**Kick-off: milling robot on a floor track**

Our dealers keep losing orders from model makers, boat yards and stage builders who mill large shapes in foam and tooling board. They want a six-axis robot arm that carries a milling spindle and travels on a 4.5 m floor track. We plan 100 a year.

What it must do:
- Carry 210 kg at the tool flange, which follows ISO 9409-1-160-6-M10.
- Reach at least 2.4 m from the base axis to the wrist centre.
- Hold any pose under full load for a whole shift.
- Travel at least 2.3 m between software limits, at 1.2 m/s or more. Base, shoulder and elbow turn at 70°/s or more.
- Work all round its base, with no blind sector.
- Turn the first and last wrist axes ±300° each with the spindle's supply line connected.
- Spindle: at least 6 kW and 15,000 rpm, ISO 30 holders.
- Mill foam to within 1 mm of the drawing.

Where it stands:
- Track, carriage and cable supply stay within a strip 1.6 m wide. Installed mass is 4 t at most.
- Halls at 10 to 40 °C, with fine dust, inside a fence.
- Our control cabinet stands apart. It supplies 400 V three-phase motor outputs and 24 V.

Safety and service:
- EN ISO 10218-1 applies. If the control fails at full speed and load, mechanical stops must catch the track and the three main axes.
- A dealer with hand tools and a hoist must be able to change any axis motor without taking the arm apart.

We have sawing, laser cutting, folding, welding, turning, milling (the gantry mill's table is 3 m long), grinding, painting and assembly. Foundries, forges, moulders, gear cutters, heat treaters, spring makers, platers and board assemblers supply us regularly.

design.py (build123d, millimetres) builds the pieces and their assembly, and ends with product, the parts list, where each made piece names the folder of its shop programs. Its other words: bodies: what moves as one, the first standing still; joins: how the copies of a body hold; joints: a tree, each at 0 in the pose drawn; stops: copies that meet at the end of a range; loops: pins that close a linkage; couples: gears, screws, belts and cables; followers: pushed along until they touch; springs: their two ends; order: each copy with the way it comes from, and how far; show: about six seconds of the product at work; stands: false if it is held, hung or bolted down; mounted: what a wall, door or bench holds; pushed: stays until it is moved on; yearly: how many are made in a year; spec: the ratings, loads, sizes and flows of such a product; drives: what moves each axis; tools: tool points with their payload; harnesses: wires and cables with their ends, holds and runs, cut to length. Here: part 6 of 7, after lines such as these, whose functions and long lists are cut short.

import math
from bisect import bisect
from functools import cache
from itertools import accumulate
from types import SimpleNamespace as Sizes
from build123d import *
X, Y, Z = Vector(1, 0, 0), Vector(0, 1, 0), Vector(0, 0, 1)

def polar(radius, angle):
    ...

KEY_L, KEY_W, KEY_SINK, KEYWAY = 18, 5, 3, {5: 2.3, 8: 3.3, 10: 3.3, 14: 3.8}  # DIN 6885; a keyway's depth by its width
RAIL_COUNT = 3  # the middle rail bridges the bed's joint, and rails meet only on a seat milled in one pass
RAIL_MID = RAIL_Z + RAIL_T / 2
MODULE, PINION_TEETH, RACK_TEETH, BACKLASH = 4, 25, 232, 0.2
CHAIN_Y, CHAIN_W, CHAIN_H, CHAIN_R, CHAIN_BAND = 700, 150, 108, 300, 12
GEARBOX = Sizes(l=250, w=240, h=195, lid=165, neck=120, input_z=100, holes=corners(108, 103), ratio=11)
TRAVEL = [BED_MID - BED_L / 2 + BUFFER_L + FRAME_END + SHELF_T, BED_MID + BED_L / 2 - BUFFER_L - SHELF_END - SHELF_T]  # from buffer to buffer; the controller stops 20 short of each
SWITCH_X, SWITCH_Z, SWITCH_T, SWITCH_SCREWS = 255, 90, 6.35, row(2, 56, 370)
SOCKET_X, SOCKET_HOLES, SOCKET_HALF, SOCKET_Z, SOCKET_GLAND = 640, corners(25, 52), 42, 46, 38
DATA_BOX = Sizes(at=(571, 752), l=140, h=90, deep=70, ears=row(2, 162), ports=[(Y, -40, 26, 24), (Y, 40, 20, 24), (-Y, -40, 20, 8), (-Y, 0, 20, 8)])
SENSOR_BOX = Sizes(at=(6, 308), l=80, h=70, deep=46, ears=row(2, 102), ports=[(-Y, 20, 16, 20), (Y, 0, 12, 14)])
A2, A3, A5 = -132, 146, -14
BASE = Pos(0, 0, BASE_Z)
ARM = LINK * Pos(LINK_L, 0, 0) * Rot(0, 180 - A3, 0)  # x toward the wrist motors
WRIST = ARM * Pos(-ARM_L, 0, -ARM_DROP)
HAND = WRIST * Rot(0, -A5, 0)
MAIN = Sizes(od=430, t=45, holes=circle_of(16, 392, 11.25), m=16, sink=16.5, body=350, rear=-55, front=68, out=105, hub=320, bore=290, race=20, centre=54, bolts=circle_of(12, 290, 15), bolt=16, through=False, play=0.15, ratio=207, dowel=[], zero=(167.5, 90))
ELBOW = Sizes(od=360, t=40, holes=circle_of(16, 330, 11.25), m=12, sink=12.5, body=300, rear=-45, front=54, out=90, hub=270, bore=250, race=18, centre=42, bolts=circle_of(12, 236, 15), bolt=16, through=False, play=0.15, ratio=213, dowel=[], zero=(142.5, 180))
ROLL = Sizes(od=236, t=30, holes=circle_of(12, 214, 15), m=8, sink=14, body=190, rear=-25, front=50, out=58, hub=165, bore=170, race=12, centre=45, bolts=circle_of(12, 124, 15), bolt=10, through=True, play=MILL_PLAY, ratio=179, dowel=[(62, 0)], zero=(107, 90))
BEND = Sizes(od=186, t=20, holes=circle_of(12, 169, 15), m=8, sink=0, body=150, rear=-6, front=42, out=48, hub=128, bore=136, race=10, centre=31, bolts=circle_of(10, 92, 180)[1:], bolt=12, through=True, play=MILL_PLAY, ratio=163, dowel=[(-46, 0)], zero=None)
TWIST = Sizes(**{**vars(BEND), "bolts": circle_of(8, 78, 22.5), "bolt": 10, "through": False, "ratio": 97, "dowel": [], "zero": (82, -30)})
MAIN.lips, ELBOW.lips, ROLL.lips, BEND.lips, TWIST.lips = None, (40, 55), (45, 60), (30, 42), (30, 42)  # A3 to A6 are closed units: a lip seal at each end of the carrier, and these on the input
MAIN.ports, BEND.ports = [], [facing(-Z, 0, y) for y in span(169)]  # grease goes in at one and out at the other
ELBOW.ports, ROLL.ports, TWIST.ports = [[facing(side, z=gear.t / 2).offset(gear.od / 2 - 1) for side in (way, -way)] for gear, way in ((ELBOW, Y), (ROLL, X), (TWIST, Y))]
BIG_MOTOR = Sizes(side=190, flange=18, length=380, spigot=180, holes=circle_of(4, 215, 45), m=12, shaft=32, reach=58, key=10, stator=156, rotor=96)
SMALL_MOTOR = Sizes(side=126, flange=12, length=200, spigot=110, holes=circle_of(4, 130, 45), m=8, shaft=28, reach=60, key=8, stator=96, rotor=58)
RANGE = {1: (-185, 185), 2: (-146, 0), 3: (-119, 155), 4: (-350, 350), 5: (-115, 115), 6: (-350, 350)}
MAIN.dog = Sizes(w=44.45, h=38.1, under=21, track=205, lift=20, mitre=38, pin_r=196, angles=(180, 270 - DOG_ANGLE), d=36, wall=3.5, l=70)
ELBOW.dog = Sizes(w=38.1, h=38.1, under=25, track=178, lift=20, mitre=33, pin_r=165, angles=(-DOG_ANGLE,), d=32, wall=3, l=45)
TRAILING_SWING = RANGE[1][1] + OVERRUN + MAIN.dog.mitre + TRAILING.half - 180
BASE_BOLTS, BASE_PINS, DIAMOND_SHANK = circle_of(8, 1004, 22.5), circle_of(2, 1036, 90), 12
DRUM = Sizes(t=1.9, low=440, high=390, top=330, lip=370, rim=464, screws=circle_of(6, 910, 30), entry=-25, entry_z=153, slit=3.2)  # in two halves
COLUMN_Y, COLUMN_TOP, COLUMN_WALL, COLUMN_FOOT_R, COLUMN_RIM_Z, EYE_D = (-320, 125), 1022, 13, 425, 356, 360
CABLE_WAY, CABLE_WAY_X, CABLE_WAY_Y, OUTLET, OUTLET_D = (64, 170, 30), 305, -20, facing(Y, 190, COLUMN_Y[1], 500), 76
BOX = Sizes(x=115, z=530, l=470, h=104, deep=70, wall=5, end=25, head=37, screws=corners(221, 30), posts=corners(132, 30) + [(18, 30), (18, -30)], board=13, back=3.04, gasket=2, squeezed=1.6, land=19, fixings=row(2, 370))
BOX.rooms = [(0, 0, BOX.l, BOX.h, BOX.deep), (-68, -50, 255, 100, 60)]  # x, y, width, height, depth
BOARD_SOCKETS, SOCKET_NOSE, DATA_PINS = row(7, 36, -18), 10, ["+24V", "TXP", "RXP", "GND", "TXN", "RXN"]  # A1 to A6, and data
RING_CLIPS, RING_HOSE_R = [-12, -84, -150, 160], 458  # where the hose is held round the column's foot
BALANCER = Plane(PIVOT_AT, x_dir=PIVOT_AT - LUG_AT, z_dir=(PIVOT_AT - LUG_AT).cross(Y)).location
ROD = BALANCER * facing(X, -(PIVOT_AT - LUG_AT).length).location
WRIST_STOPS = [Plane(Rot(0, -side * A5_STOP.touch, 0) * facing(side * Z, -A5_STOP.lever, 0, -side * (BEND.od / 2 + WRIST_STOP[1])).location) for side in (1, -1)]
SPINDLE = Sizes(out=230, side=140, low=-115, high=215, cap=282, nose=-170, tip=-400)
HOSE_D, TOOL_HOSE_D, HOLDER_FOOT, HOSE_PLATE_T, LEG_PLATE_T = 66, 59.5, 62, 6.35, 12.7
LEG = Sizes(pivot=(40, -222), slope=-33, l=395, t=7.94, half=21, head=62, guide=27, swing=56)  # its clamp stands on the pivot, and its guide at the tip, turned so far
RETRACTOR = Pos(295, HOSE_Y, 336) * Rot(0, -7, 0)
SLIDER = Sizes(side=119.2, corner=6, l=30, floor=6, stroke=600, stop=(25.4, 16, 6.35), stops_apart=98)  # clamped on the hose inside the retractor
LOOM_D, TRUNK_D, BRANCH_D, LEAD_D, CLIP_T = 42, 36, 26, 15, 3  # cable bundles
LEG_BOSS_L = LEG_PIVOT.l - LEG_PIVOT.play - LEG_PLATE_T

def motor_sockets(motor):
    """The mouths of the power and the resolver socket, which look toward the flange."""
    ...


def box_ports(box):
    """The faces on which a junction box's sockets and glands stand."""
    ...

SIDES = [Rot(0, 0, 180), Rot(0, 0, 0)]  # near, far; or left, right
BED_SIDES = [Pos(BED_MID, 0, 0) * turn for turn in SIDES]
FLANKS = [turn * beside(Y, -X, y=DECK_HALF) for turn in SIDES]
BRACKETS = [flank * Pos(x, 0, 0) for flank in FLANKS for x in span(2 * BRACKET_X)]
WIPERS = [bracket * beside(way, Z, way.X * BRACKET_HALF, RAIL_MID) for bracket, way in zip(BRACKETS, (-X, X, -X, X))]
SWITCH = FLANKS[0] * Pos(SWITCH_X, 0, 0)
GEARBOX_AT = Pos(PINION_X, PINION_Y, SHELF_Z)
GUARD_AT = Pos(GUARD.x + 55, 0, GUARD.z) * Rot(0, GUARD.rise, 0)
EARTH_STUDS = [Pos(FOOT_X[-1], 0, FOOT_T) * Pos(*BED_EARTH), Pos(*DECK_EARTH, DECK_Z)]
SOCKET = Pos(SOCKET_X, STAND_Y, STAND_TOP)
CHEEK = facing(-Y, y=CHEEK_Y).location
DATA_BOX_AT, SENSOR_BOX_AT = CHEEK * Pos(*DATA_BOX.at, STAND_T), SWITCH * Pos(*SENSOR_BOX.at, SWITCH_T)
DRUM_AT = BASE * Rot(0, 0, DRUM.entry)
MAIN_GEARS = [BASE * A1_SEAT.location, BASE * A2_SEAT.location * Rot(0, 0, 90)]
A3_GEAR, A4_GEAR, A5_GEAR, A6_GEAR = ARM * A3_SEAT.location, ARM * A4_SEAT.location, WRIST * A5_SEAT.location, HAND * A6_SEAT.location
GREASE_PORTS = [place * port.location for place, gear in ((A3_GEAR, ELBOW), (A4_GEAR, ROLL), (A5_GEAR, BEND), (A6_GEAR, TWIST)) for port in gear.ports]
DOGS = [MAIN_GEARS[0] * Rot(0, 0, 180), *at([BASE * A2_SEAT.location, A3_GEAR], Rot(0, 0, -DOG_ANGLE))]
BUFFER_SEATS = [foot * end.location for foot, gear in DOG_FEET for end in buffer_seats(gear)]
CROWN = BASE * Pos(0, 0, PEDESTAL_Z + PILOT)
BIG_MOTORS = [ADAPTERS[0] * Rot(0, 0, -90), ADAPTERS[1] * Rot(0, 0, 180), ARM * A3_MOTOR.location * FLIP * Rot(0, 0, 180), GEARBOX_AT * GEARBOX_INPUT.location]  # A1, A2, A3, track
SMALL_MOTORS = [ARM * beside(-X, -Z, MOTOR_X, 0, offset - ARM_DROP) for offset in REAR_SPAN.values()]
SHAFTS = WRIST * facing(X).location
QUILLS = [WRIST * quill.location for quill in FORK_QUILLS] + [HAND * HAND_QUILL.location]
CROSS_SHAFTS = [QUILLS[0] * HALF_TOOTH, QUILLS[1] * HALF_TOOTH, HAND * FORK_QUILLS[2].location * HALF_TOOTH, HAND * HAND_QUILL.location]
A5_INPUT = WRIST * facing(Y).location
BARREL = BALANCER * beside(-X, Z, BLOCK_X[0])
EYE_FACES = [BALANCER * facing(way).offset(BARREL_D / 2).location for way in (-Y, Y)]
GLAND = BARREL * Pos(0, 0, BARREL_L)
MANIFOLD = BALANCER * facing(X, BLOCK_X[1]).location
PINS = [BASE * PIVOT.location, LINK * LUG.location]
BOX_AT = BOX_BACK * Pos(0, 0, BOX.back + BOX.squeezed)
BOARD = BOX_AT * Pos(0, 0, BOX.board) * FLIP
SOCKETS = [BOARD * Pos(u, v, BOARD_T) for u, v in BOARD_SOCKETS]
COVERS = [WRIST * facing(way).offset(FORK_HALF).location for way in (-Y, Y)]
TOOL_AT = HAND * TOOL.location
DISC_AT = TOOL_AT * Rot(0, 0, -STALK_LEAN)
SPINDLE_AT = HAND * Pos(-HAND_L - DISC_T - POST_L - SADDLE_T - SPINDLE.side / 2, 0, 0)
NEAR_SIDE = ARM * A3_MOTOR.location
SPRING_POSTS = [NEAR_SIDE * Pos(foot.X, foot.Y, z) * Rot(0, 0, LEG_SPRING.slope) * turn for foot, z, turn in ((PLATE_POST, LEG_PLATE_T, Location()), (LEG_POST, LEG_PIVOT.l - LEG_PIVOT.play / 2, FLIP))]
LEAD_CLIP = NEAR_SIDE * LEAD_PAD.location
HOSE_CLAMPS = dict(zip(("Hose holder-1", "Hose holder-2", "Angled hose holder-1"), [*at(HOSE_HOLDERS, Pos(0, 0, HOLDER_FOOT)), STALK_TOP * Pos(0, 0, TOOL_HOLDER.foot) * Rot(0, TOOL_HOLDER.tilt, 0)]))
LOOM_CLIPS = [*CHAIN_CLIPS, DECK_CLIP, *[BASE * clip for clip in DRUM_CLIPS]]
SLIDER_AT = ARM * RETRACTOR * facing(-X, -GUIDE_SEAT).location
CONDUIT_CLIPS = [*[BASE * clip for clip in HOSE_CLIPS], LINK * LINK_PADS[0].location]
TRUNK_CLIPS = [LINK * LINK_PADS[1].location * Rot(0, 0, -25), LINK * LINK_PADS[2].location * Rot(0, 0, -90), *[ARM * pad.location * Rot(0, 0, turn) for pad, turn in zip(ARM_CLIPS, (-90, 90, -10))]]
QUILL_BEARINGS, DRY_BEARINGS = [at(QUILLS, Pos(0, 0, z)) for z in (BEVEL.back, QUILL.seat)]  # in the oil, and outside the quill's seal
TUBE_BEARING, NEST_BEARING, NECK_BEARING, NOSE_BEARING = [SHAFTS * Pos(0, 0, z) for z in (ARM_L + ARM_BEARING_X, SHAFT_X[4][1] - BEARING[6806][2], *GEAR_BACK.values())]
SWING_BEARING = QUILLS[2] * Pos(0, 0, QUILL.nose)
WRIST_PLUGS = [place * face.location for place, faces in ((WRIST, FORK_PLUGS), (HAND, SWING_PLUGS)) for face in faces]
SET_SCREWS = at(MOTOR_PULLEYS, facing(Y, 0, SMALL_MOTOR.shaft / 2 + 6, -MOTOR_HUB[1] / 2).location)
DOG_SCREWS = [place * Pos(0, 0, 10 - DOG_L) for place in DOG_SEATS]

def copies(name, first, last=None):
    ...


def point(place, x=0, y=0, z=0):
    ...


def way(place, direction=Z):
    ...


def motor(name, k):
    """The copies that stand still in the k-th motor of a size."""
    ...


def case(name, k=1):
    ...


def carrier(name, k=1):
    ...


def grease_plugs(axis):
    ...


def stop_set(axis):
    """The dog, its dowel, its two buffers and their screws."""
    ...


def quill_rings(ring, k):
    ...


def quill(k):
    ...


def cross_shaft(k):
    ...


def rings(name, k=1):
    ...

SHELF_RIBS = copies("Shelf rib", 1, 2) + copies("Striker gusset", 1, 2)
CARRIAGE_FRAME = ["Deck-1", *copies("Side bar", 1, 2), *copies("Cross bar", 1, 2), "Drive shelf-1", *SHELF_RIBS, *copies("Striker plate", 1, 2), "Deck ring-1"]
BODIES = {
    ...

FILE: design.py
    "carriage": [
        *CARRIAGE_FRAME, *copies("Roller bracket", 1, 4), *copies("Bracket screw", 1, 8), *copies("Bracket dowel", 1, 8), "Earth stud-2", *copies("Track roller", 1, 8), *copies("Roller washer", 1, 12), *copies("Roller nut", 1, 12),
        *copies("Guide pin", 1, 4), *copies("Guide roller", 1, 4), *copies("Guide circlip", 1, 4),
        *copies("Wiper box", 1, 4), *copies("Wiper felt", 1, 4), *copies("Wiper screw", 1, 8), "Switch plate-1", *copies("Switch plate screw", 1, 2), "Reference sensor-1", "Sensor nut-1",
        "Track gearbox-1", *copies("Gearbox screw", 1, 4), *motor("Main", 4), *copies("Main motor screw", 13, 16), *copies("Motor lid screw", 7, 8), *copies("Guard foot", 1, 2), *copies("Guard arm", 1, 2), "Guard plate-1", *copies("Guard screw", 1, 4),
        "Chain driver-1", "Energy chain loop-1", "Socket stand-1", *copies("Deck screw", 1, 8), *copies("Anchor screw", 3, 4), *[f"Anchor nut-{k}" for k in (3, 4, 6)], "Clip spacer-2", "Spacer screw-2",
        "Stand cheek-1", "Data box-1", "Sensor box-1", *copies("Junction screw", 1, 4), "Base socket-1", *copies("Socket screw", 1, 4),
        "Riser foot-1", "Riser shell-1", "Riser top-1", *copies("Riser screw", 1, 12), "Base-1", "Base dowel-1", "Diamond dowel-1", *copies("Base bolt", 1, 8), "Drum cover-1", "Drum door-1", "Edge trim-1", *copies("Drum screw", 1, 6),
        "Loom floor-1", "Loom guide-1", *copies("Floor washer", 1, 3), *copies("Floor screw", 1, 3),
        "Main reducer output-1", "Oil plug-5", *copies("Output screw", 1, 12), *copies("Loom clip", 2, 4), *copies("Clip screw", 1, 2),
    ],
    "trailing stop": ["Trailing stop-1"],
    "column": [
        "Rotating column-1", *case("Main", 1), *case("Main", 2), *copies("Main case screw", 1, 28), *copies("Motor flange", 1, 2), *copies("Flange O-ring", 1, 2), *copies("Input seal", 1, 2),
        *copies("Motor flange screw", 1, 12), *copies("Oil plug", 1, 4), *motor("Main", 1), *motor("Main", 2), *copies("Main motor screw", 1, 8), "Board box-1", "Resolver board-1",
        *stop_set(1), *stop_set(2), *copies("Stop screw", 1, 4), *copies("Motor lid screw", 1, 4), "Column cap-1", *copies("Column pin screw", 1, 6), "Box back-1", *copies("Board standoff", 1, 6), *copies("Back screw", 1, 2), "Box gasket-1", *copies("Board socket", 1, 7), *copies("Socket nut", 1, 7),
        *copies("Small screw", 1, 6), *copies("Box screw", 1, 4), "Column pin-1", "End washer-2", "End screw-2", "Loom clip-5", "Hose fitting-1", "Fitting nut-1", *copies("Hose clip", 1, 4), *copies("Clip screw", 3, 7),
    ],
    "link arm": [
        "Link arm-1", "Main reducer output-2", "Oil plug-6", *carrier("A3"), *copies("Output screw", 13, 36),
        "Link pin-1", "Link pin screw-1", "End washer-3", "End screw-3", "Hose clip-5", *copies("Trunk clip", 1, 2), *copies("Clip screw", 8, 10),
    ],
    "balancer": ["Eye block-1", *copies("Eye bush", 1, 2), *copies("Eye seal", 1, 2), "Grease nipple-1", "Barrel-1", "Gland-1", "Rod seal-1", "Rod wiper-1", "Gland O-ring-1", "Oil pipe-1", "Manifold-1", *copies("Manifold screw", 1, 4), *copies("Gas vessel", 1, 2), "Pipe union-1", "Pressure gauge-1", "Burst disc-1", "Fill coupling-1"],
    "balancer rod": ["Piston rod-1", "Piston-1", "Piston seal-1", "Rod O-ring-1", "Rod end-1"],
    "forearm": [
        "Forearm-1", *case("A3"), *grease_plugs(3), *grease_plugs(4), *copies("A3 case screw", 1, 14), *stop_set(3), *copies("Elbow stop screw", 1, 2), *motor("Main", 3), *copies("Main motor screw", 9, 12), *copies("Motor lid screw", 5, 6),
        "Motor plate-1", *copies("Sliding plate", 1, 2), "Plate dowel-1", "Plate diamond dowel-1", *copies("Plate washer", 1, 12), *copies("Motor plate screw", 1, 12), "Forearm circlip-1", "Cable shield-1", *copies("Shield screw", 1, 2),
        *motor("Wrist", 1), *motor("Wrist", 2), *motor("Wrist", 3), *copies("Wrist motor screw", 1, 12), "A4 tube bearing outer ring-1", *case("A4"), *copies("A4 case screw", 1, 12),
        "Leg plate-1", "Leg boss-1", "Leg stop-1", *copies("Leg bush", 1, 2), "Spring post-1", "Leg spring-1", "Front stay-1", "Rear stay-1", *copies("Leg screw", 1, 2), *copies("Stay screw", 1, 4), "Retractor trough-1", "Retractor hood-1",
        *copies("Hose guide", 1, 2), *copies("Slider stop", 1, 2), *copies("Retractor screw", 1, 8), *copies("Trunk clip", 3, 4), "Branch clip-1", "Lead clip-1", *copies("Clip screw", 11, 14),
    ],
    "wrist": [
        "Wrist fork-1", *carrier("A4"), *grease_plugs(5), *copies("A4 output screw", 1, 12), "Output dowel-1", *quill(1), *quill(2), *quill(3), "Swing bearing inner ring-1", *case("A5"), *copies("Wrist buffer", 1, 2), *copies("Oil plug", 7, 8),
        "Neck cartridge-1", "Cartridge O-ring-1", *copies("Cartridge screw", 1, 6), "Neck seal-1", "Neck bearing outer ring-1", "Neck circlip-1", "Nose bearing outer ring-1", "Nose circlip-1",
        *copies("Wrist case screw", 1, 12), *copies("Tension roller", 1, 2), *copies("Tension screw", 1, 2), *copies("Belt cover", 1, 2), *copies("Cover screw", 1, 16), *copies("Wrist cap", 1, 2), *copies("Small screw", 7, 12),
    ],
    "swing body": ["Swing body-1", *carrier("A5"), *grease_plugs(6), *copies("A5 output screw", 1, 9), "Output dowel-2", "Swing bearing outer ring-1", "Swing seal-1", *copies("Oil plug", 9, 10), *quill(4), *case("A6"), *copies("Wrist case screw", 13, 24)],
    "flange": [
        "Tool flange-1", *carrier("A6"), *copies("Flange screw", 1, 8), "Flange dowel-1", "Bracket disc-1", "Bracket post-1", *copies("Bracket rib", 1, 2), "Spindle plate-1",
        *copies("Tool screw", 1, 6), *copies("Spindle screw", 1, 4), "Spindle housing-1", "Spindle cap-1", "Spindle nose-1", "Hose stalk-1", "Angled hose holder-1",
    ],
    "spindle": ["Spindle shaft-1", "Cutter-1"],
    "hose slider": ["Hose slider-1", "Return spring-1"],
    "hose leg": ["Hose leg-1", *copies("Hose holder", 1, 2), "Holder screw-1", "Leg pivot screw-1", "Spring post-2"],
    "pinion": ["Track gearbox output-1", "Pinion-1", "End washer-1", "End screw-1"],
    "track rotor": ["Main motor rotor-4", "Track gearbox input-1", "Input screw-3"],
    "A1 rotor": ["Main motor rotor-1", "Main reducer input-1", "Input screw-1"],
    "A2 rotor": ["Main motor rotor-2", "Main reducer input-2", "Input screw-2"],
    "A3 rotor": ["Main motor rotor-3", "A3 reducer input-1", "A3 input screw-1"],
    "A4 rotor": ["Wrist motor rotor-1", "Motor pulley-1", "Set screw-1"],
    "A4 tube": ["A4 tube-1", "A4 reducer input-1", "A4 tube pulley-1", "A4 tube bearing inner ring-1", "A5 tube bearing outer ring-1", "Dog screw-1", "A4 circlip-1"],
    "A5 rotor": ["Wrist motor rotor-2", "Motor pulley-2", "Set screw-2"],
    "A5 tube": ["A5 tube-1", "A5 gear shaft-1", "A5 bevel gear-1", "A5 tube pulley-1", "A5 tube bearing inner ring-1", "Neck bearing inner ring-1", *copies("Needle bearing", 1, 2), *copies("A5 circlip", 1, 2)],
    "A5 cross shaft": [*cross_shaft(1), "Wrist pulley-1", "Dog screw-3"],
    "A5 input": ["A5 reducer input-1", "Open pulley-2", "Dog screw-6"],

    "A6 rotor": ["A6 shaft-1", "Shoulder ring-1", "A6 motor rotor-1", "A6 bevel gear-1", "Nose bearing inner ring-1", "Dog screw-2", "Key-9", "Long key-1"],
    "A6 cross shaft": [*cross_shaft(2), "Wrist pulley-2", "Dog screw-4"],
    "A6 idler": [*cross_shaft(3), "Open pulley-1", "Dog screw-5"],
    "A6 input": [*cross_shaft(4), "A6 reducer input-1"],
}


def joined(how, one, *others):
    return [[other, one, how] for other in others]


BED_SECTIONS = [  # left and right
    Sizes(beams=(2, 3), feet=copies("Foot plate", 1, 3), ties=[*copies("Cross member", 1, 2), "Tapped joint plate-1"], rack="Short rack seat-1", end=["End plate-1", "End beam-1"]),
    Sizes(beams=(1, 4), feet=copies("Foot plate", 4, 5), ties=[*copies("Cross member", 3, 4), "Joint plate-1"], rack="Rack seat-1", end=["Low end plate-1", "Low end beam-1"]),
]
JOINS = [  # MIG fillets; the barrel has a single-bevel butt weld with a TIG root; the oil pipe, the A5 tube and the trough are TIG welded
    *[j for section in BED_SECTIONS for k in section.beams for j in joined("weld", f"Bed beam-{k}", *section.feet, *section.ties, f"Rail seat-{k}", section.end[0])],
    *[[section.rack, f"Bed beam-{section.beams[0]}", "weld"] for section in BED_SECTIONS], ["Reference block-1", "Bed beam-2", "weld"],
    *[[*section.end, "weld"] for section in BED_SECTIONS], *[[f"Guard arm-{k}", f"Guard foot-{k}", "weld"] for k in (1, 2)], ["Stand cheek-1", "Socket stand-1", "weld"],
    *joined("weld", "Deck-1", *copies("Side bar", 1, 2), *copies("Cross bar", 1, 2), "Deck ring-1"),
    *joined("weld", "Cross bar-2", "Drive shelf-1", *SHELF_RIBS),
    *joined("weld", "Drive shelf-1", *SHELF_RIBS),
    *joined("weld", "Striker plate-2", "Drive shelf-1", *SHELF_RIBS),
    ["Striker plate-1", "Cross bar-1", "weld"], ["A5 gear shaft-1", "A5 tube-1", "weld"],
    *joined("solder", "Resolver board-1", *copies("Board socket", 1, 7)),
    *joined("weld", "Riser shell-1", "Riser foot-1", "Riser top-1"),
    *joined("weld", "Barrel-1", "Eye block-1", "Oil pipe-1"),
    *joined("weld", "Bracket post-1", "Bracket disc-1", "Spindle plate-1", *copies("Bracket rib", 1, 2)),
    *joined("weld", "Retractor trough-1", "Front stay-1", "Rear stay-1", *copies("Slider stop", 1, 2)),
    *joined("weld", "Leg plate-1", "Leg boss-1", "Leg stop-1"), *joined("press", "Leg boss-1", *copies("Leg bush", 1, 2)),
    *[[f"Wiper felt-{k}", f"Wiper box-{k}", "glue"] for k in range(1, 5)],
    ["Edge trim-1", "Drum cover-1", "clamp"],
    ["Loom guide-1", "Loom floor-1", "weld"],  # with hot gas, from outside
    *joined("press", "Box back-1", *copies("Board standoff", 1, 6)),
    *joined("press", "Riser top-1", "Base dowel-1", "Diamond dowel-1"),  # dowels, bushes and seals are drawn without the oversize that they are sold with
    *[j for k in (1, 2) for j in joined("press", f"Side bar-{k}", *copies("Bracket dowel", 4 * k - 3, 4 * k))],
    *[[f"Input seal-{k}", f"Motor flange-{k}", "press"] for k in (1, 2)],
    *[[*stop_set(axis)[:2], "press"] for axis in (1, 2, 3)],
    *joined("press", "Tapped joint plate-1", *copies("Joint dowel", 1, 2)),
    *joined("press", "Eye block-1", *copies("Eye bush", 1, 2), *copies("Eye seal", 1, 2)),
    *joined("press", "Forearm-1", "Plate dowel-1", "Plate diamond dowel-1", "A4 tube bearing outer ring-1"),
    *joined("press", "Neck cartridge-1", "Neck bearing outer ring-1", "Nose bearing outer ring-1", "Neck seal-1"),
    *joined("press", "Swing body-1", "Swing bearing outer ring-1", "Swing seal-1", "Output dowel-2"),
    *joined("press", "A5 gear shaft-1", "Neck bearing inner ring-1", "Needle bearing-1"),
    *joined("press", "A5 tube-1", "A5 tube bearing inner ring-1", "Needle bearing-2"),
    *[j for k in range(1, 5) for j in joined("press", f"Quill-{k}", f"Quill seal-{k}", *quill_rings("outer", k))],
    *[j for k in range(1, 5) for j in joined("press", f"Cross shaft-{k}", *quill_rings("inner", k))],
    ["Column pin-1", "Rotating column-1", "press"], ["Link pin-1", "Link arm-1", "press"], ["Flange dowel-1", "Tool flange-1", "press"],
    ["A4 tube bearing inner ring-1", "A4 tube-1", "press"], *joined("press", "A6 shaft-1", "Shoulder ring-1", "Nose bearing inner ring-1"), ["Output dowel-1", "Wrist fork-1", "press"], ["Column cap-1", "Rotating column-1", "press"],
    ["Swing bearing inner ring-1", "Quill-3", "press"], ["A5 tube bearing outer ring-1", "A4 tube-1", "press"],  # push fits, on which these bearings float
    ["A6 reducer input-1", "Cross shaft-4", "press"],  # a keyed push fit
    ["Pipe union-1", "Oil pipe-1", "crimp"],  # its nut drives a cutting ring into the pipe
    ["Cutter-1", "Spindle shaft-1", "press"],  # shrunk into the chuck
]


def hinge(name, parent, place, child=None, axis=Z, **more):
    return {"name": name, "type": "hinge", "on": parent, "moves": child or name, "at": point(place), "axis": way(place, axis), **more}


def from_pose(axis, angle):
    """The controller's range; the buffers stand just beyond it."""
    return [end - angle for end in RANGE[axis]]


# The hose winds round the wrist as that turns: it draws the slider forward against its spring, and the leg swings up and gives up the rear loop.
# So each wrist axis has its whole range. The stroke holds one full winding, which A4 and A6 share.
WINDING = "each wrist axis has its whole range with the hose on; A4 and A6 wind the same hose, so the controller keeps their sum within 350 degrees either way, and A5 within 40 degrees at a full winding; paths that bend A5 far while they turn are checked for tight bends of the hose"
PAID_OUT = {"hose leg": LEG.swing, "retractor": SLIDER.stroke}
JOINTS = [
    {"name": "track", "type": "slide", "on": "bed", "moves": "carriage", "at": [0, 0, RAIL_MID], "axis": [1, 0, 0], "range": TRAVEL},
    hinge("A1", "carriage", MAIN_GEARS[0], "column", -Z, range=from_pose(1, 0)),
    hinge("trailing stop", "carriage", CROWN, range=[-TRAILING_SWING, TRAILING_SWING]),
    hinge("A2", "column", MAIN_GEARS[1], "link arm", -Z, range=from_pose(2, A2)),
    hinge("A3", "link arm", A3_GEAR, "forearm", -Z, range=from_pose(3, A3)),
    hinge("A4", "forearm", A4_GEAR, "wrist", range=from_pose(4, 0), after=PAID_OUT, note=WINDING),
    hinge("A5", "wrist", WRIST, "swing body", -Y, range=from_pose(5, A5), after={**PAID_OUT, "A3": -45}, note=WINDING),  # with the arm folded, the column stands in the spindle's way
    hinge("A6", "swing body", A6_GEAR, "flange", range=from_pose(6, 0), after=PAID_OUT, note=WINDING),
    hinge("spindle", "flange", SPINDLE_AT),
    hinge("balancer", "column", BALANCER, axis=Y, range=[-2.1, 27.7]),
    {"name": "balancer rod", "type": "slide", "on": "balancer", "moves": "balancer rod", "at": point(GLAND), "axis": way(GLAND), "range": [-68, 165]},
    {"name": "retractor", "type": "slide", "on": "forearm", "moves": "hose slider", "at": point(SLIDER_AT), "axis": way(SLIDER_AT), "range": [0, SLIDER.stroke], "after": {"hose leg": LEG.swing}},
    hinge("hose leg", "forearm", NEAR_SIDE * Pos(*LEG.pivot, LEG_PLATE_T + LEG_BOSS_L / 2), range=[0, LEG.swing]),
    hinge("pinion", "carriage", GEARBOX_AT),
    *[hinge(f"{axis} rotor", parent, place) for axis, parent, place in zip(("A1", "A2", "A3", "track"), ("column", "column", "forearm", "carriage"), BIG_MOTORS)],
    hinge("A4 tube", "forearm", TUBE_BEARING, axis=-Z), hinge("A4 rotor", "forearm", SMALL_MOTORS[0]),
    hinge("A5 input", "wrist", A5_GEAR), hinge("A5 cross shaft", "wrist", QUILL_BEARINGS[0]), hinge("A5 tube", "wrist", NECK_BEARING, axis=-Z), hinge("A5 rotor", "forearm", SMALL_MOTORS[1]),
    hinge("A6 input", "swing body", QUILL_BEARINGS[3]), hinge("A6 idler", "swing body", QUILL_BEARINGS[2]), hinge("A6 cross shaft", "wrist", QUILL_BEARINGS[1]), hinge("A6 rotor", "wrist", NOSE_BEARING, axis=-Z),
]


def couple(follows, drive, follower, driver, **how):
    return {"follows": follows, "drive": drive, "between": [follower, driver], **how}


COUPLES = [
    couple("pinion", "track", "Pinion-1", "Rack-1", ratio=-360 / (math.pi * MODULE * PINION_TEETH)),
    couple("track rotor", "pinion", "Track gearbox input-1", "Track gearbox output-1", ratio=GEARBOX.ratio, unit=True),
    *[couple(f"A{k} rotor", f"A{k}", f"Main reducer input-{k}", f"Main reducer output-{k}", ratio=sense * MAIN.ratio, unit=True) for k, sense in ((1, 1), (2, -1))],
    *[couple(follows, axis, f"{axis} reducer input-1", f"{axis} reducer output-1", ratio=-gear.ratio, unit=True) for follows, axis, gear in (("A3 rotor", "A3", ELBOW), ("A4 tube", "A4", ROLL), ("A5 input", "A5", BEND), ("A6 input", "A6", TWIST))],
    couple("A4 rotor", "A4 tube", "Motor pulley-1", "A4 tube pulley-1", belt="A4 motor belt-1"),
    couple("A5 cross shaft", "A5 input", "Wrist pulley-1", "Open pulley-2", belt="A5 wrist belt-1"),
    couple("A5 tube", "A5 cross shaft", "A5 bevel gear-1", "Cross bevel gear-1", ratio=1),
    couple("A5 rotor", "A5 tube", "Motor pulley-2", "A5 tube pulley-1", belt="A5 motor belt-1"),
    couple("A6 idler", "A6 input", "Cross bevel gear-3", "Cross bevel gear-4", ratio=-1),
    couple("A6 cross shaft", "A6 idler", "Wrist pulley-2", "Open pulley-1", belt="A6 wrist belt-1"),
    couple("A6 rotor", "A6 cross shaft", "A6 bevel gear-1", "Cross bevel gear-2", ratio=1),
]
BODIES["forearm"] += ["A4 motor belt-1", "A5 motor belt-1"]
BODIES["wrist"] += ["A5 wrist belt-1", "A6 wrist belt-1"]


def rotor(size, k):
    return "A6 motor rotor-1" if (size, k) == ("Wrist", 3) else f"{size} motor rotor-{k}"


def drive(joint, size, k, rated, peak, speed, **more):
    return {"joint": joint, "by": [f"{size} motor stator-{k}", rotor(size, k)], "rated": rated, "peak": peak, "speed": speed, "brake": True, **more}


DRIVES = [  # motor torque x ratio x 0.85, and no more than the reducer bears
    drive("track", "Main", 4, 4800, 10000, 1425), drive("A1", "Main", 1, 4550, 13000, 86), drive("A2", "Main", 2, 4550, 13500, 84), drive("A3", "Main", 3, 4700, 12000, 84),
    drive("A4", "Wrist", 1, 1280, 3200, 100), drive("A5", "Wrist", 2, 1000, 2500, 110, **{"with": "A4"}), drive("A6", "Wrist", 3, 680, 1700, 184, **{"with": "A4"}),  # the A6 motor turns with A5 too
    {"joint": "spindle", "by": ["Spindle housing-1", "Spindle shaft-1"], "rated": 6, "peak": 8, "speed": 108000},
]


def put(names, place=Location(), direction=Z, travel=120):
    """A step in which the copies come in against a direction of a unit's frame."""
    return {"put": [names] if isinstance(names, str) else names, "from": way(place, direction), "travel": travel}


def group(name, first, *steps):
    return {"group": name, "steps": [{"put": [first] if isinstance(first, str) else first}, *steps]}


def sprung(*names):
    """Soft rings, which are stretched or squeezed into their grooves."""
    return [{"put": [name], "in_place": "opened"} for name in names]


def keyed(k, shaft, end):
    """A key comes in along its shaft and drops into its seat."""
    return {"put": [f"Key-{k}"], "path": [way(shaft, X * (KEY_SINK + 1)), way(shaft, end * 150)]}


def whole_motor(name, k):
    return [*motor(name, k), rotor(name, k)]


def reducer(name, k=1):
    return [*case(name, k), *carrier(name, k)]


def plugged(axis):
    """Once the reducer is filled."""
    return [put(plug, port, Z, 20) for plug, port in zip(grease_plugs(axis), GREASE_PORTS[2 * axis - 6 :])]


def geared_motor(k, pinion, screw):
    return group(f"motor {k}", whole_motor("Main", k), put(copies("Motor lid screw", 2 * k - 1, 2 * k), BIG_MOTORS[k - 1], -Z), put(pinion, BIG_MOTORS[k - 1]), put(screw, BIG_MOTORS[k - 1], Z, 220))


def main_drive(k):
    gear = MAIN_GEARS[k - 1]
    return group(
        f"A{k} drive", reducer("Main", k), put(f"Oil plug-{k + 4}", gear),
        group(f"flange {k}", f"Motor flange-{k}", put(f"Flange O-ring-{k}", gear), put([f"Input seal-{k}", *copies("Oil plug", 2 * k - 1, 2 * k)], gear, -Z)),
        put(f"@flange {k}", gear, -Z), put(copies("Motor flange screw", 6 * k - 5, 6 * k), gear, -Z),
        geared_motor(k, f"Main reducer input-{k}", f"Input screw-{k}"), put(f"@motor {k}", gear, -Z, 200), put(copies("Main motor screw", 4 * k - 3, 4 * k), gear, -Z, 420),
    )


def dog_unit(axis):
    dog, dowel, *ends = stop_set(axis)
    steps = [put(name, place) for name, place in zip(ends, 2 * BUFFER_SEATS[2 * axis - 2 : 2 * axis])]
    return [group(f"dog {axis}", dog, put(dowel, DOGS[axis - 1], -Z), *steps), put(f"@dog {axis}", DOGS[axis - 1])]


def main_case(k, travel):
    gear = MAIN_GEARS[k - 1]
    return [main_drive(k), put(f"@A{k} drive", gear, Z, travel), put(copies("Main case screw", 14 * k - 13, 14 * k), gear), *dog_unit(k), put(copies("Stop screw", 2 * k - 1, 2 * k), gear)]


def motor_plate(k):
    return [put(copies(name, 4 * k - 3, 4 * k), SHAFTS, Z, 240) for name in ("Plate washer", "Motor plate screw")]


def belt_motor(k):
    """With its plate and pulley; the belt is hooked over the pulley through the middle opening."""
    steps = [put(f"Motor pulley-{k}", SHAFTS, -Z), put(f"Set screw-{k}", SET_SCREWS[k - 1]), put(f"Sliding plate-{k}", SHAFTS, -Z), put(copies("Wrist motor screw", 4 * k - 3, 4 * k), SHAFTS, Z, 240)]
    return [group(f"wrist motor {k}", whole_motor("Wrist", k), *steps), put(f"@wrist motor {k}", SHAFTS, Z, 150), *belts(f"A{k + 3} motor belt-1"), *motor_plate(k)]


def quill_unit(k):
    place, side = QUILLS[k - 1], CROSS_SHAFTS[k - 1]
    pulley = [put(f"Wrist pulley-{k}" if k < 3 else "Open pulley-1", place), put(f"Dog screw-{k + 2}", side, Y)] if k < 4 else []
    return [
        group(f"quill {k}", f"Quill-{k}", *sprung(f"Quill O-ring-{k}"), put(f"Quill seal-{k}", place), put(rings("Sealed quill", k), place), put(f"Cross shaft-{k}", place, -Z), put(rings("Quill", k), place, -Z), keyed(2 * k - 1, side, -Z), keyed(2 * k, side, Z), put(f"Cross bevel gear-{k}", place, -Z), put(f"Dog screw-{k + 6}", side, Y), *pulley),
        put(f"@quill {k}", place, Z, 180), put(copies("Quill screw", 4 * k - 3, 4 * k), place),
    ]


def roller_unit(k):
    place, wiper, pair = BRACKETS[k - 1], WIPERS[k - 1], (2 * k - 1, 2 * k)
    return [
        group(f"rollers {k}", f"Roller bracket-{k}", put(copies("Track roller", *pair), place, -Z), put(copies("Roller washer", *pair), place), put(copies("Roller nut", *pair), place), group(f"wiper {k}", f"Wiper box-{k}", put(f"Wiper felt-{k}", wiper, -Z)), put(f"@wiper {k}", wiper), put(copies("Wiper screw", *pair), wiper)),
        put(f"@rollers {k}", place), put(copies("Bracket screw", *pair), place),
    ]


def from_the_side(name, place, ways, lift, first=1):
    """Pieces that come in under an overhang and then go down to their places."""
    return [{"put": [f"{name}-{k}"], "path": [way(place, Z * lift), way(place, Vector(u, v).normalized() * 700)]} for k, (u, v) in enumerate(ways, first)]


def belts(*names):
    """The belts are endless, and are slipped over their pulleys from the side"""
    return [{"put": [name], "in_place": "wound"} for name in names]


WORLD = Location()


def bed_section(k):
    """What is welded to a section's near beam before its seats are milled."""
    section = BED_SECTIONS[k - 1]
    return [
        put(section.ties, WORLD, Y), put(section.rack), put(f"Bed beam-{section.beams[1]}", WORLD, Y), put(section.feet, WORLD, Y, 1400),
        put([f"Rail seat-{n}" for n in section.beams]), *[put(name, BED_SIDES[k - 1], X) for name in section.end],
    ]


BED_STEPS = [
    {"put": ["Bed beam-2"]}, put("Reference block-1", WORLD, -Y), *bed_section(1),
    group("right section", "Bed beam-1", *bed_section(2)), put("@right section", WORLD, X), put(copies("Levelling nut", 1, 10)), put(copies("Levelling bolt", 1, 10)),
    put(copies("Joint screw", 1, 8), WORLD, X), put(copies("Joint dowel", 1, 2), WORLD, X), *[put(copies(f"Jack {part}", 1, 2), WORLD, X) for part in ("nut", "bolt")],
    put(copies("Guide rail", 1, 2 * RAIL_COUNT)), put(copies("Rail screw", 1, 72)), put("Rack-1"), put(copies("Rack screw", 1, 19)),
    *[put(copies("End buffer", 2 * k - 1, 2 * k), BED_SIDES[k - 1], -X) for k in (1, 2)],
]
CARRIAGE_STEPS = [
    group(
        "carriage", "Deck-1", put(copies("Side bar", 1, 2), WORLD, -Z), put(copies("Cross bar", 1, 2), WORLD, -Z), put("Drive shelf-1", WORLD, X), put(SHELF_RIBS, WORLD, -Z), put("Deck ring-1"),
        *[put(f"Striker plate-{k}", SIDES[k - 1], X) for k in (1, 2)], *[put(copies("Bracket dowel", 4 * k - 3, 4 * k), FLANKS[k - 1]) for k in (1, 2)],
        put(copies("Guide pin", 1, 4), WORLD, -Z, 220), put(copies("Roller washer", 9, 12)), put(copies("Roller nut", 9, 12)), put(copies("Guide roller", 1, 4), WORLD, -Z), put(copies("Guide circlip", 1, 4), WORLD, -Z),
    ),
    put("@carriage", travel=400), *[step for k in range(1, 5) for step in roller_unit(k)],
    group("riser", "Riser foot-1", put("Riser shell-1"), put("Riser top-1"), put(["Base dowel-1", "Diamond dowel-1"])), put("@riser", travel=500), put(copies("Riser screw", 1, 12), travel=260),
    group("track drive", ["Track gearbox-1", "Track gearbox output-1"], *[put(name, WORLD, -Z) for name in ("Pinion-1", "End washer-1", "End screw-1")], geared_motor(4, "Track gearbox input-1", "Input screw-3"), put("@motor 4", WORLD, Y, 200), put(copies("Main motor screw", 13, 16), WORLD, Y, 420)),
    put("@track drive", travel=400), put(copies("Gearbox screw", 1, 4), travel=250),
    group("sensor", "Switch plate-1", put("Reference sensor-1", SWITCH), put("Sensor nut-1", SWITCH, -Z), put("Sensor box-1", SWITCH), put(copies("Junction screw", 3, 4), SWITCH)), put("@sensor", SWITCH), put(copies("Switch plate screw", 1, 2), SWITCH),
    *[step for k in (1, 2) for step in (group(f"guard {k}", f"Guard foot-{k}", put(f"Guard arm-{k}")), put(f"@guard {k}"))],
    put(copies("Chain tray", 1, 2), WORLD, Y, 300), put(copies("Tray screw", 1, 8)), put("Chain driver-1"),
    group("stand", "Socket stand-1", put("Stand cheek-1", CHEEK)), put("@stand"), put(copies("Deck screw", 1, 8)), put("Earth stud-1"), put("Earth stud-2", travel=20),
]
HAND_STEPS = [
    put(rings("Swing"), SWING_BEARING), put("Swing seal-1", SWING_BEARING), *[put(f"Oil plug-{k}", WRIST_PLUGS[k - 7]) for k in (9, 10)],
    *quill_unit(4), put([*reducer("A6"), "A6 reducer input-1"], A6_GEAR), put(copies("Wrist case screw", 13, 24), A6_GEAR), *plugged(6),
    put("Tool flange-1", A6_GEAR), put([*copies("Flange screw", 1, 8), "Flange dowel-1"], A6_GEAR),
]
NECK_STEPS = [
    group(
        "A5 shaft", "A5 gear shaft-1", put("A5 tube-1", SHAFTS), put("Needle bearing-1", SHAFTS, -Z), put("Needle bearing-2", SHAFTS),
        put(rings("Neck"), SHAFTS, -Z), put("A5 bevel gear-1", SHAFTS, -Z), put("A5 circlip-1", SHAFTS, -Z),
    ),
    put("@A5 shaft", SHAFTS), put("Neck circlip-1", SHAFTS, Z, 1000), *sprung("Cartridge O-ring-1"), put("Neck seal-1", SHAFTS, Z, 1000),
    group("A6 shaft", "A6 shaft-1", put("Shoulder ring-1", SHAFTS, -Z), put(rings("Nose"), SHAFTS, -Z), put("Key-9", SHAFTS, X)), put("@A6 shaft", SHAFTS, -Z, 1200),
    put("Nose circlip-1", SHAFTS, -Z), put("A6 bevel gear-1", SHAFTS, -Z), put("Dog screw-2", DOG_SCREWS[1]),
]
WRIST_STEPS = [
    group("neck", "Neck cartridge-1", *NECK_STEPS), put("@neck", SHAFTS, Z, 250), put([*copies("Cartridge screw", 1, 6), "Output dowel-1"], SHAFTS), *quill_unit(1), *quill_unit(2),
    *[put(f"Oil plug-{k}", WRIST_PLUGS[k - 7]) for k in (7, 8)], *[put(f"Wrist buffer-{k}", WRIST * pad.location, Z, 200) for k, pad in enumerate(WRIST_STOPS, 1)],
    group("hand", "Swing body-1", *HAND_STEPS), put("@hand", HAND, -X, 260), *quill_unit(3), put("Output dowel-2", A5_INPUT),
    put([*reducer("A5"), "A5 reducer input-1"], A5_INPUT), put([*copies("Wrist case screw", 1, 12), *copies("A5 output screw", 1, 9)], A5_INPUT), *plugged(5), put("Open pulley-2", A5_INPUT), put("Dog screw-6", A5_INPUT, Y), *belts("A5 wrist belt-1", "A6 wrist belt-1"),
    *[put(f"Tension {part}-{k}", cover) for k, cover in enumerate(COVERS, 1) for part in ("roller", "screw")],
    put([*reducer("A4"), "A4 reducer input-1"], SHAFTS, Z, 950), put(copies("A4 output screw", 1, 12), SHAFTS),
    put("A4 tube-1", SHAFTS, Z, 850), put("Dog screw-1", DOG_SCREWS[0]), put(rings("A5 tube"), SHAFTS),
]
FOREARM_STEPS = [
    group("wrist", "Wrist fork-1", *WRIST_STEPS), put("@wrist", A4_GEAR, Z, 900), *from_the_side("A4 case screw", A4_GEAR, ROLL.holes, 50), *plugged(4),
    put(rings("A4 tube"), SHAFTS, Z, 160), put("Forearm circlip-1", SHAFTS, Z, 160), put("A4 tube pulley-1", SHAFTS), put("A4 circlip-1", SHAFTS),
    put("A5 tube pulley-1", SHAFTS), put("A5 circlip-2", SHAFTS), put("Long key-1", SHAFTS, X), put(["Plate dowel-1", "Plate diamond dowel-1"], SHAFTS),
    *belt_motor(1), *belt_motor(2), put("Motor plate-1", SHAFTS, Z, 240), *motor_plate(3), put(whole_motor("Wrist", 3), SHAFTS, Z, 260), put(copies("Wrist motor screw", 9, 12), SHAFTS, Z, 240),
    *[step for k, cover in zip((1, 2), COVERS) for step in (put(f"Belt cover-{k}", cover), put(copies("Cover screw", 8 * k - 7, 8 * k), cover), put(f"Wrist cap-{k}", cover), put(copies("Small screw", 3 * k + 4, 3 * k + 6), cover))],
    put(reducer("A3"), A3_GEAR), put(copies("A3 case screw", 1, 14), A3_GEAR), *dog_unit(3), put(copies("Elbow stop screw", 1, 2), A3_GEAR),
    geared_motor(3, "A3 reducer input-1", "A3 input screw-1"), put("@motor 3", NEAR_SIDE, Z, 300), put(copies("Main motor screw", 9, 12), NEAR_SIDE, Z, 420), *plugged(3),
]
BALANCER_STEPS = [
    put("Barrel-1", BARREL), put("Oil pipe-1", BALANCER), *[put(f"Eye {part}-{k}", face) for k, face in enumerate(EYE_FACES, 1) for part in ("bush", "seal")], put("Grease nipple-1", BALANCER, -Z),
    group("piston", "Piston rod-1", *sprung("Rod O-ring-1"), put("Piston-1", ROD), *sprung("Piston seal-1")), put("@piston", BARREL, Z, 400),
    group("gland", "Gland-1", *sprung("Rod seal-1", "Rod wiper-1", "Gland O-ring-1")), put("@gland", BARREL, Z, 250), put("Rod end-1", BARREL),
    group("manifold", "Manifold-1", put("Pipe union-1", BARREL), put(copies("Gas vessel", 1, 2), BARREL), put("Pressure gauge-1", MANIFOLD, X), put("Burst disc-1", MANIFOLD, -X), put("Fill coupling-1", MANIFOLD, Y)),
    put("@manifold", MANIFOLD, Z, 450), put(copies("Manifold screw", 1, 4), MANIFOLD),
]
COLUMN_STEPS = [
    put(["Column pin-1", "Hose fitting-1"], PINS[0]), put(copies("Column pin screw", 1, 6), PINS[0]), put("Column cap-1", WORLD, -Y), {"put": ["Fitting nut-1"], "path": [[0, -108, 0], [0, 0, 600]]},
    *main_case(1, 550), put("Trailing stop-1", MAIN_GEARS[0]), put("Loom clip-5", LOOM_CLIPS[4]), put("Clip screw-3", LOOM_CLIPS[4]),
    group("base", "Base-1", put("Loom clip-4"), put("Clip screw-2"), group("loom trough", "Loom floor-1", put("Loom guide-1")), put("@loom trough", travel=250), put(copies("Floor washer", 1, 3)), put(copies("Floor screw", 1, 3))),
    put("@base", WORLD, -Z, 300), put(copies("Output screw", 1, 12), WORLD, -Z, 300),
    *[step for name, lift, first in (("Hose clip", 2, 1), ("Clip screw", 13, 4)) for step in from_the_side(name, WORLD, [polar(1, angle + 75 * (first > 1)) for angle in RING_CLIPS], lift, first)],
]
ARM_STEPS = [
    group("column", "Rotating column-1", *COLUMN_STEPS), put("@column", travel=500), *from_the_side("Base bolt", WORLD, BASE_BOLTS, 165),
    *main_case(2, 600),
    group("link", "Link arm-1", put(["Link pin-1", "Hose clip-5", "Trunk clip-1"], WORLD, Y), put(copies("Clip screw", 8, 9), WORLD, Y), put(["Trunk clip-2", "Link pin screw-1"], WORLD, -Y), put("Clip screw-10", WORLD, -Y)),
    put("@link", WORLD, Y, 300), put(copies("Output screw", 13, 24), WORLD, Y),
    group("balancer", "Eye block-1", *BALANCER_STEPS), put("@balancer", WORLD, Y, 300), put(copies("End washer", 2, 3), WORLD, Y), put(copies("End screw", 2, 3), WORLD, Y),
    group("forearm", "Forearm-1", *FOREARM_STEPS, put("Trunk clip-3", WORLD, Y), put("Clip screw-11", WORLD, Y), put(["Trunk clip-4", "Branch clip-1"], NEAR_SIDE), put(copies("Clip screw", 12, 13), NEAR_SIDE)),
    put("@forearm", WORLD, -Y, 400), put(copies("Output screw", 25, 36), WORLD, Y),
]
TOOL_STEPS = [
    group("spindle bracket", "Bracket disc-1", put("Bracket post-1", TOOL_AT), put("Spindle plate-1", TOOL_AT), put("Bracket rib-1", WORLD, -Z), put("Bracket rib-2"), put("Hose stalk-1", DISC_AT, Y), put("Angled hose holder-1", DISC_AT, Y)),
    put("@spindle bracket", TOOL_AT), put(copies("Tool screw", 1, 6), TOOL_AT, Z, 200),
    put([f"Spindle {part}-1" for part in ("housing", "cap", "nose", "shaft")], TOOL_AT), put(copies("Spindle screw", 1, 4), TOOL_AT, -Z, 60), put("Cutter-1", WORLD, -Z),
    group(
        "hose bracket", "Leg plate-1", *[put(names, NEAR_SIDE) for names in (["Leg boss-1", "Leg stop-1"], "Leg bush-1", "Leg bush-2", "Spring post-1")], put("Lead clip-1", LEAD_CLIP), put("Clip screw-14", LEAD_CLIP),
        group("hose leg", "Hose leg-1", put("Hose holder-2", NEAR_SIDE), put(["Holder screw-1", "Spring post-2"], NEAR_SIDE, -Z)),
        put("@hose leg", NEAR_SIDE), put("Hose holder-1", NEAR_SIDE), put("Leg pivot screw-1", NEAR_SIDE, -Z), put("Leg spring-1", SPRING_POSTS[0], Y),
    ),
    put("@hose bracket", NEAR_SIDE), put(copies("Leg screw", 1, 2), NEAR_SIDE),
    group(
        "retractor", "Retractor trough-1", put(["Front stay-1", "Rear stay-1"], WORLD, Y), put("Cable shield-1", WORLD, Y), put(copies("Shield screw", 1, 2), NEAR_SIDE),
        *[put(names, ARM * RETRACTOR) for names in (copies("Slider stop", 1, 2), "Hose guide-1", "Hose slider-1")], put("Return spring-1", SLIDER_AT), put("Hose guide-2", SLIDER_AT),
        put(copies("Retractor screw", 1, 4), ARM * RETRACTOR, -Z), put("Retractor hood-1", ARM * RETRACTOR), put(copies("Retractor screw", 5, 8), ARM * RETRACTOR),
    ),
    put("@retractor", NEAR_SIDE), put(copies("Stay screw", 1, 4), NEAR_SIDE),
    put("Guard plate-1", GUARD_AT), put(copies("Guard screw", 1, 4), GUARD_AT),
    put("Data box-1", CHEEK), put(copies("Junction screw", 1, 2), CHEEK), put("Base socket-1"), put(copies("Socket screw", 1, 4)), put(["Energy chain run-1", "Energy chain loop-1"]), put(copies("Clip spacer", 1, 2), travel=60), put(copies("Loom clip", 1, 3), travel=60),
    put([*copies("Anchor screw", 1, 4), *copies("Spacer screw", 1, 2), "Clip screw-1"], travel=60), *from_the_side("Anchor nut", WORLD, [(0, 1)] * 6, -12),
    group("board", "Resolver board-1", put(copies("Board socket", 1, 7), BOARD)),
    group("box back", "Box back-1", put(copies("Board standoff", 1, 6), BOARD), put("@board", BOX_AT), put(copies("Socket nut", 1, 7), BOARD), put(copies("Small screw", 1, 6), BOX_AT)),
    *[put(names, BOX_AT) for names in ("@box back", copies("Back screw", 1, 2), "Box gasket-1", "Board box-1", copies("Box screw", 1, 4))],
    put("Drum cover-1", DRUM_AT, -Y, 500), put("Drum door-1", DRUM_AT, Y, 500), *from_the_side("Drum screw", DRUM_AT, DRUM.screws, 130), {"put": ["Edge trim-1"], "in_place": "wound"},  # round the cable loop, once it is laid
]

# ---- Electrics. The cabinet is left out
# Rails from the cabinet: eight 400 V three-phase inverter outputs, 24 V 7 A for the brakes, 24 V 0.5 A for the resolver board and the sensor.
# Track, A1, A2, A3 motors: 13 A, 48 A peak, each on a 64 A servo drive by 4 mm2. A4, A5, A6: 5 A, 16 A peak, each on a 16 A drive by 1.5 mm2.
# The cabinet fuses every rail. Bed and carriage each have an earth wire and stud of their own; each motor is earthed by its cable.
# Rack, pinion and cutter are open: the robot works inside a fence whose doors are in the cabinet's stop circuit.
# Brakes: 1 A each from the cabinet's brake output, by two cores of the motor's cable; springs close them.
# Resolvers of A1 to A6: J1 to J6 of the resolver board, which samples all twelve signals together, 8000 times a second; its J7 goes to the cabinet.
# The track's resolver and reference sensor go there directly.
# Windings: each servo motor's Pt1000 takes two cores of its resolver cable; the board sends those of A1 to A6 with the angles, and the cabinet warns at 130 C and stops at 145 C.
# The spindle's thermal switch opens its inverter's enable input, by two cores of the spindle's cable.
# Spindle and its shaft fan: 14 A from its own inverter by 4 mm2. The stop buttons, on cabinet and pendant, drop the drives' contactors and the brake rail.
MOTORS = {axis: (f"{size} motor housing-{k}", place, sizes) for size, axes, places, sizes in (("Main", ("A1", "A2", "A3", "E1"), BIG_MOTORS, BIG_MOTOR), ("Wrist", ("A4", "A5", "A6"), SMALL_MOTORS, SMALL_MOTOR)) for k, (axis, place) in enumerate(zip(axes, places), 1)}
ARM_AXES = [f"A{k}" for k in range(1, 7)]
M23_PINS = [1, 2, 6, 3, 4, 5]  # of U, V, W, earth and the brake in an M23 5 + PE insert, whose position 3 is the leading earth
POWER_COLOURS, SIGNAL_COLOURS = ["brown", "black", "grey", "green-yellow", "white", "blue"], ["white", "green", "grey", "brown", "yellow", "pink", "red", "blue"]


def cable(kind, start, end, nets, colours, amps, first=1, pins=None):
    """Its cores take the pins in turn from the first one, and keep these numbers in the base's socket."""
    pins = pins or [k + (first if end == "base" else 1) for k in range(len(nets))]
    return {"kind": f"{len(nets)}x{kind} screened robot cable", "from": start, "to": end, "cores": [[net, str(first + k), str(pins[k]), colours[k], amps[k]] for k, net in enumerate(nets)]}


def power_cable(axis, start, end, first):
    size, amps = (4, 14) if axis == "spindle" else (4, 13) if MOTORS[axis][2] is BIG_MOTOR else (1.5, 5)
    nets = [f"{axis}_{phase}" for phase in "UVW"] + ["PE"] + [f"{axis}_{'THERMAL' if axis == 'spindle' else 'BRAKE'}{pole}" for pole in "+-"]
    return cable(size, start, end, nets, POWER_COLOURS, [amps] * 3 + [0, 1, 1], first, None if end == "base" else M23_PINS)


def signal_cable(nets, start, end, first=1):
    return cable(0.25, start, end, nets, SIGNAL_COLOURS, [0.2] * len(nets), first)


def motor_ends(*axes):
    return {
        f"{axis} {use}": {"on": housing, "by": plug, "at": point(place, *mouth), "out": way(place), "keyed": "by length, and marked with the axis"}
        for axis in axes for housing, place, sizes in [MOTORS[axis]] for use, plug, mouth in zip(("power", "resolver"), ("M23 6", "M23 12"), motor_sockets(sizes))
    }


def box_end(copy, place, box, port, by, **words):
    mouth = place * box_ports(box)[port].offset(box.ports[port][3]).location
    return {"on": copy, "by": by, "at": point(mouth), "out": way(mouth), **words}


def clip_holds(name, places, diameter):
    return {f"{name} {k}": {"by": f"{name.title()} clip-{k}", "at": point(place, 0, diameter / 2 + 14, diameter / 2 + CLIP_T), "along": way(place, X)} for k, place in enumerate(places, 1)}


def fork_at(place, middle, along):
    return {"at": point(place, *middle), "along": way(place, Vector(along).normalized())}


def run(start, end, length, place=WORLD, *points, **words):
    return {"via": [start, length, *[point(place, *p) for p in points], end], **words}


def round_z(radius, angles, height):
    return [(*polar(radius, angle), height) for angle in angles]


RING_HOSE, BLACK_HOSE = {"cover": "violet conduit 50"}, {"cover": "conduit 45"}
BASE_PLUG = {"by": "heavy-duty 48", "amps": 40, "mm2": 6}
EARTH_WIRE = "10 mm2 flex green-yellow"
SENSOR_CORES = ["+24V", "GND", "REFERENCE"], ["brown", "blue", "black"], [0.2] * 3

BED_BOND = {
    "name": "Bed earth",
    "ends": {
        "cabinet": {"by": "open", "at": point(EARTH_STUDS[0], 150, 0, 8), "out": [-1, 0, 0]},
        "earth": {"on": "Earth stud-1", "by": "ring M8", "at": point(EARTH_STUDS[0], z=5), "out": [1, 0, 0], "row": [0, 0, 1]},
    },
    "runs": [run("cabinet", "earth", 142)],
    "wires": [["PE", "cabinet.1", "earth.1", EARTH_WIRE, 0]],
}
SUPPLY = {
    "name": "Supply",
    "ends": {
        "cabinet": {"by": "open", "at": [3500, CHAIN_Y, 44], "out": [-1, 0, 0]},
        "base": {"on": "Base socket-1", "at": point(SOCKET, SOCKET_HALF, 0, SOCKET_Z), "out": [1, 0, 0], "row": [0, 0, 1], "exit": [0, 1, 0], **BASE_PLUG},
        "data": box_end("Data box-1", DATA_BOX_AT, DATA_BOX, 0, "M23 12", exit=[1, 0, 0]),
        "sensor": box_end("Sensor box-1", SENSOR_BOX_AT, SENSOR_BOX, 1, "M12 4"),
        "earth": {"on": "Earth stud-2", "by": "ring M8", "at": point(EARTH_STUDS[1], z=5), "out": [0, 1, 0], "row": [0, 0, 1]},
        **motor_ends("E1"),
    },
    "holds": {**clip_holds("loom", LOOM_CLIPS[:3], LOOM_D), "deck fork": fork_at(WORLD, (580, 270, 490), (0.2, -1, 0.3))},
    "runs": [
        run("cabinet", "loom 1", 2532, cover="braid"),
        run("loom 1", "loom 2", 3333, chain=True),
        run("loom 2", "loom 3", 900, WORLD, (0, 690, 630), (280, 600, 500), cover="braid"),
        run("loom 3", "deck fork", 210, cover="braid"),
        run("deck fork", "base", 645, WORLD, (620, 130, 620), (720, 0, 770), cover="braid"),
        run("deck fork", "data", 975, WORLD, (600, 110, 590), (720, -80, 640), (775, -260, 720), (770, -320, 850), (710, -320, 890)),
        run("deck fork", "E1 power", 595, WORLD, (575, 100, 520), (640, 0, 570), (720, 50, 585)),
        run("deck fork", "E1 resolver", 665, WORLD, (560, 90, 520), (650, -40, 590), (770, 30, 590)),
        run("deck fork", "sensor", 1030, WORLD, (552, 0, 470), (520, -150, 480), (475, -280, 460), (380, -450, 480), (280, -545, 480)),
        run("deck fork", "earth", 180),
    ],
    "wires": [["PE", "cabinet.66", "earth.1", EARTH_WIRE, 0]],
    "cables": [
        *[power_cable(axis, "cabinet", "base", 6 * k + 7) for k, axis in enumerate([*ARM_AXES, "spindle"])], signal_cable(DATA_PINS, "cabinet", "data"),
        power_cable("E1", "cabinet", "E1 power", 49), signal_cable([f"E1_{lead}" for lead in ("R1", "S2", "S1", "R2", "S4", "S3", "TEMP+", "TEMP-")], "cabinet", "E1 resolver", 55), cable(0.25, "cabinet", "sensor", *SENSOR_CORES, 63, [1, 3, 4]),
    ],
}
SENSOR_LEAD = {
    "name": "Sensor lead",
    "ends": {"box": box_end("Sensor box-1", SENSOR_BOX_AT, SENSOR_BOX, 0, "lead"), "sensor": {"on": "Reference sensor-1", "by": "lead", "at": point(SWITCH, 0, SWITCH_Z, SWITCH_T + 16), "out": way(SWITCH)}},
    "runs": [run("box", "sensor", 210, SWITCH, (15, SWITCH_Z + 50, 70))],
    "cables": [cable(0.25, "box", "sensor", *SENSOR_CORES)],
}
RING_Z = COLUMN_RIM_Z + CLIP_T + HOSE_D / 2
ARM_SET = {
    "name": "Arm",
    "after": "Socket screw-1",
    "ends": {
        "base": {"on": "Socket stand-1", "drawn": "Base socket-1", "at": point(SOCKET, -SOCKET_HALF - SOCKET_GLAND, 0, SOCKET_Z), "out": [-1, 0, 0], "fitted_in_place": True, **BASE_PLUG},
        "data box": box_end("Data box-1", DATA_BOX_AT, DATA_BOX, 1, "lead"),
        **{name: {"on": f"Board socket-{k}", "by": "M12 8", "at": point(place, z=BOX.board + SOCKET_NOSE), "out": way(place), "keyed": f"marked J{k}"} for k, (name, place) in enumerate(zip([*[f"{axis} input" for axis in ARM_AXES], "data"], SOCKETS), 1)},
        **motor_ends(*ARM_AXES),
        "spindle power": {"on": "Spindle cap-1", "by": "M23 6", "at": point(SPINDLE_AT, z=SPINDLE.cap + 10), "out": way(SPINDLE_AT), "exit": [0.7, -0.7, 0], "row": [0.7, 0.7, 0]},
    },
    "holds": {
        **{name: hold for name, hold in clip_holds("loom", LOOM_CLIPS, LOOM_D).items() if name not in SUPPLY["holds"]}, **clip_holds("hose", CONDUIT_CLIPS, HOSE_D), **clip_holds("trunk", TRUNK_CLIPS[:4], TRUNK_D), **clip_holds("branch", TRUNK_CLIPS[4:], BRANCH_D),
        **{f"holder {k}": {"by": name, "at": point(place), "along": way(place, X)} for k, (name, place) in enumerate(HOSE_CLAMPS.items(), 1)},
        "slider": {"by": "Hose slider-1", "at": point(SLIDER_AT, z=SLIDER.l / 2), "along": way(SLIDER_AT)},
        **clip_holds("lead", [LEAD_CLIP], LEAD_D),
        "outlet": {"by": "Hose fitting-1", "at": point(BASE * OUTLET.location), "along": [0, 1, 0]},
        "entry": fork_at(BASE, (325, -75, 142), (-0.1, 1, -0.05)), "low fork": fork_at(BASE, (300, -110, 420), (-0.2, -0.7, 0.7)), "high fork": fork_at(BASE, (255, -90, 610), (-0.4, 0.9, 0.1)),
        "board fork": fork_at(BASE, (210, -215, 500), (-1, -0.2, 0.2)), "A2 fork": fork_at(BASE, (-130, -170, 530), (-1, 0.3, 0.5)),
        "tool fork": fork_at(ARM, (-230, 0, -255), (0.2, -1, 0)), "A3 fork": fork_at(ARM, (-130, -150, 115), (1, -0.1, 0.6)), "wrist fork": fork_at(ARM, (240, -140, 50), (0.3, 0, -1)),
    },
    "runs": [
        run("base", "entry", 291, cover="conduit 50"), run("data box", "entry", 400, BASE, (500, -310, 200), (420, -245, 175), (350, -195, 155)),
        run("entry", "loom 4", 260, BASE, *round_z(335, [10], 128), cover="braid"),
        run("loom 4", "loom 5", 2160, BASE, *round_z(335, (70, 105, 140, 175), 122), *round_z(335, [202], 150), *round_z(325, [215], 220), *round_z(310, [202], 290), *round_z(305, (175, 140, 105, 70), 316), cover="braid"),
        run("loom 5", "low fork", 365, BASE, (300, 50, 322), cover="braid"),
        run("low fork", "high fork", 255, BASE, (285, -160, 530), cover="ties"), run("high fork", "outlet", 270, cover="ties"),
        run("low fork", "board fork", 175), run("board fork", "A2 fork", 365), run("low fork", "data", 335),
        *[run("board fork", f"{axis} input", 290 - 4 * k) for k, axis in enumerate(ARM_AXES)],
        run("high fork", "A1 power", 205), run("high fork", "A1 resolver", 220),
        run("A2 fork", "A2 power", 315, BASE, (-220, -100, 660)), run("A2 fork", "A2 resolver", 345, BASE, (-220, -120, 640)),
        run("outlet", "hose 1", 790, BASE, (225, 260, 490), (340, 305, 470), (460, 220, 440), (480, 60, 405), **RING_HOSE),
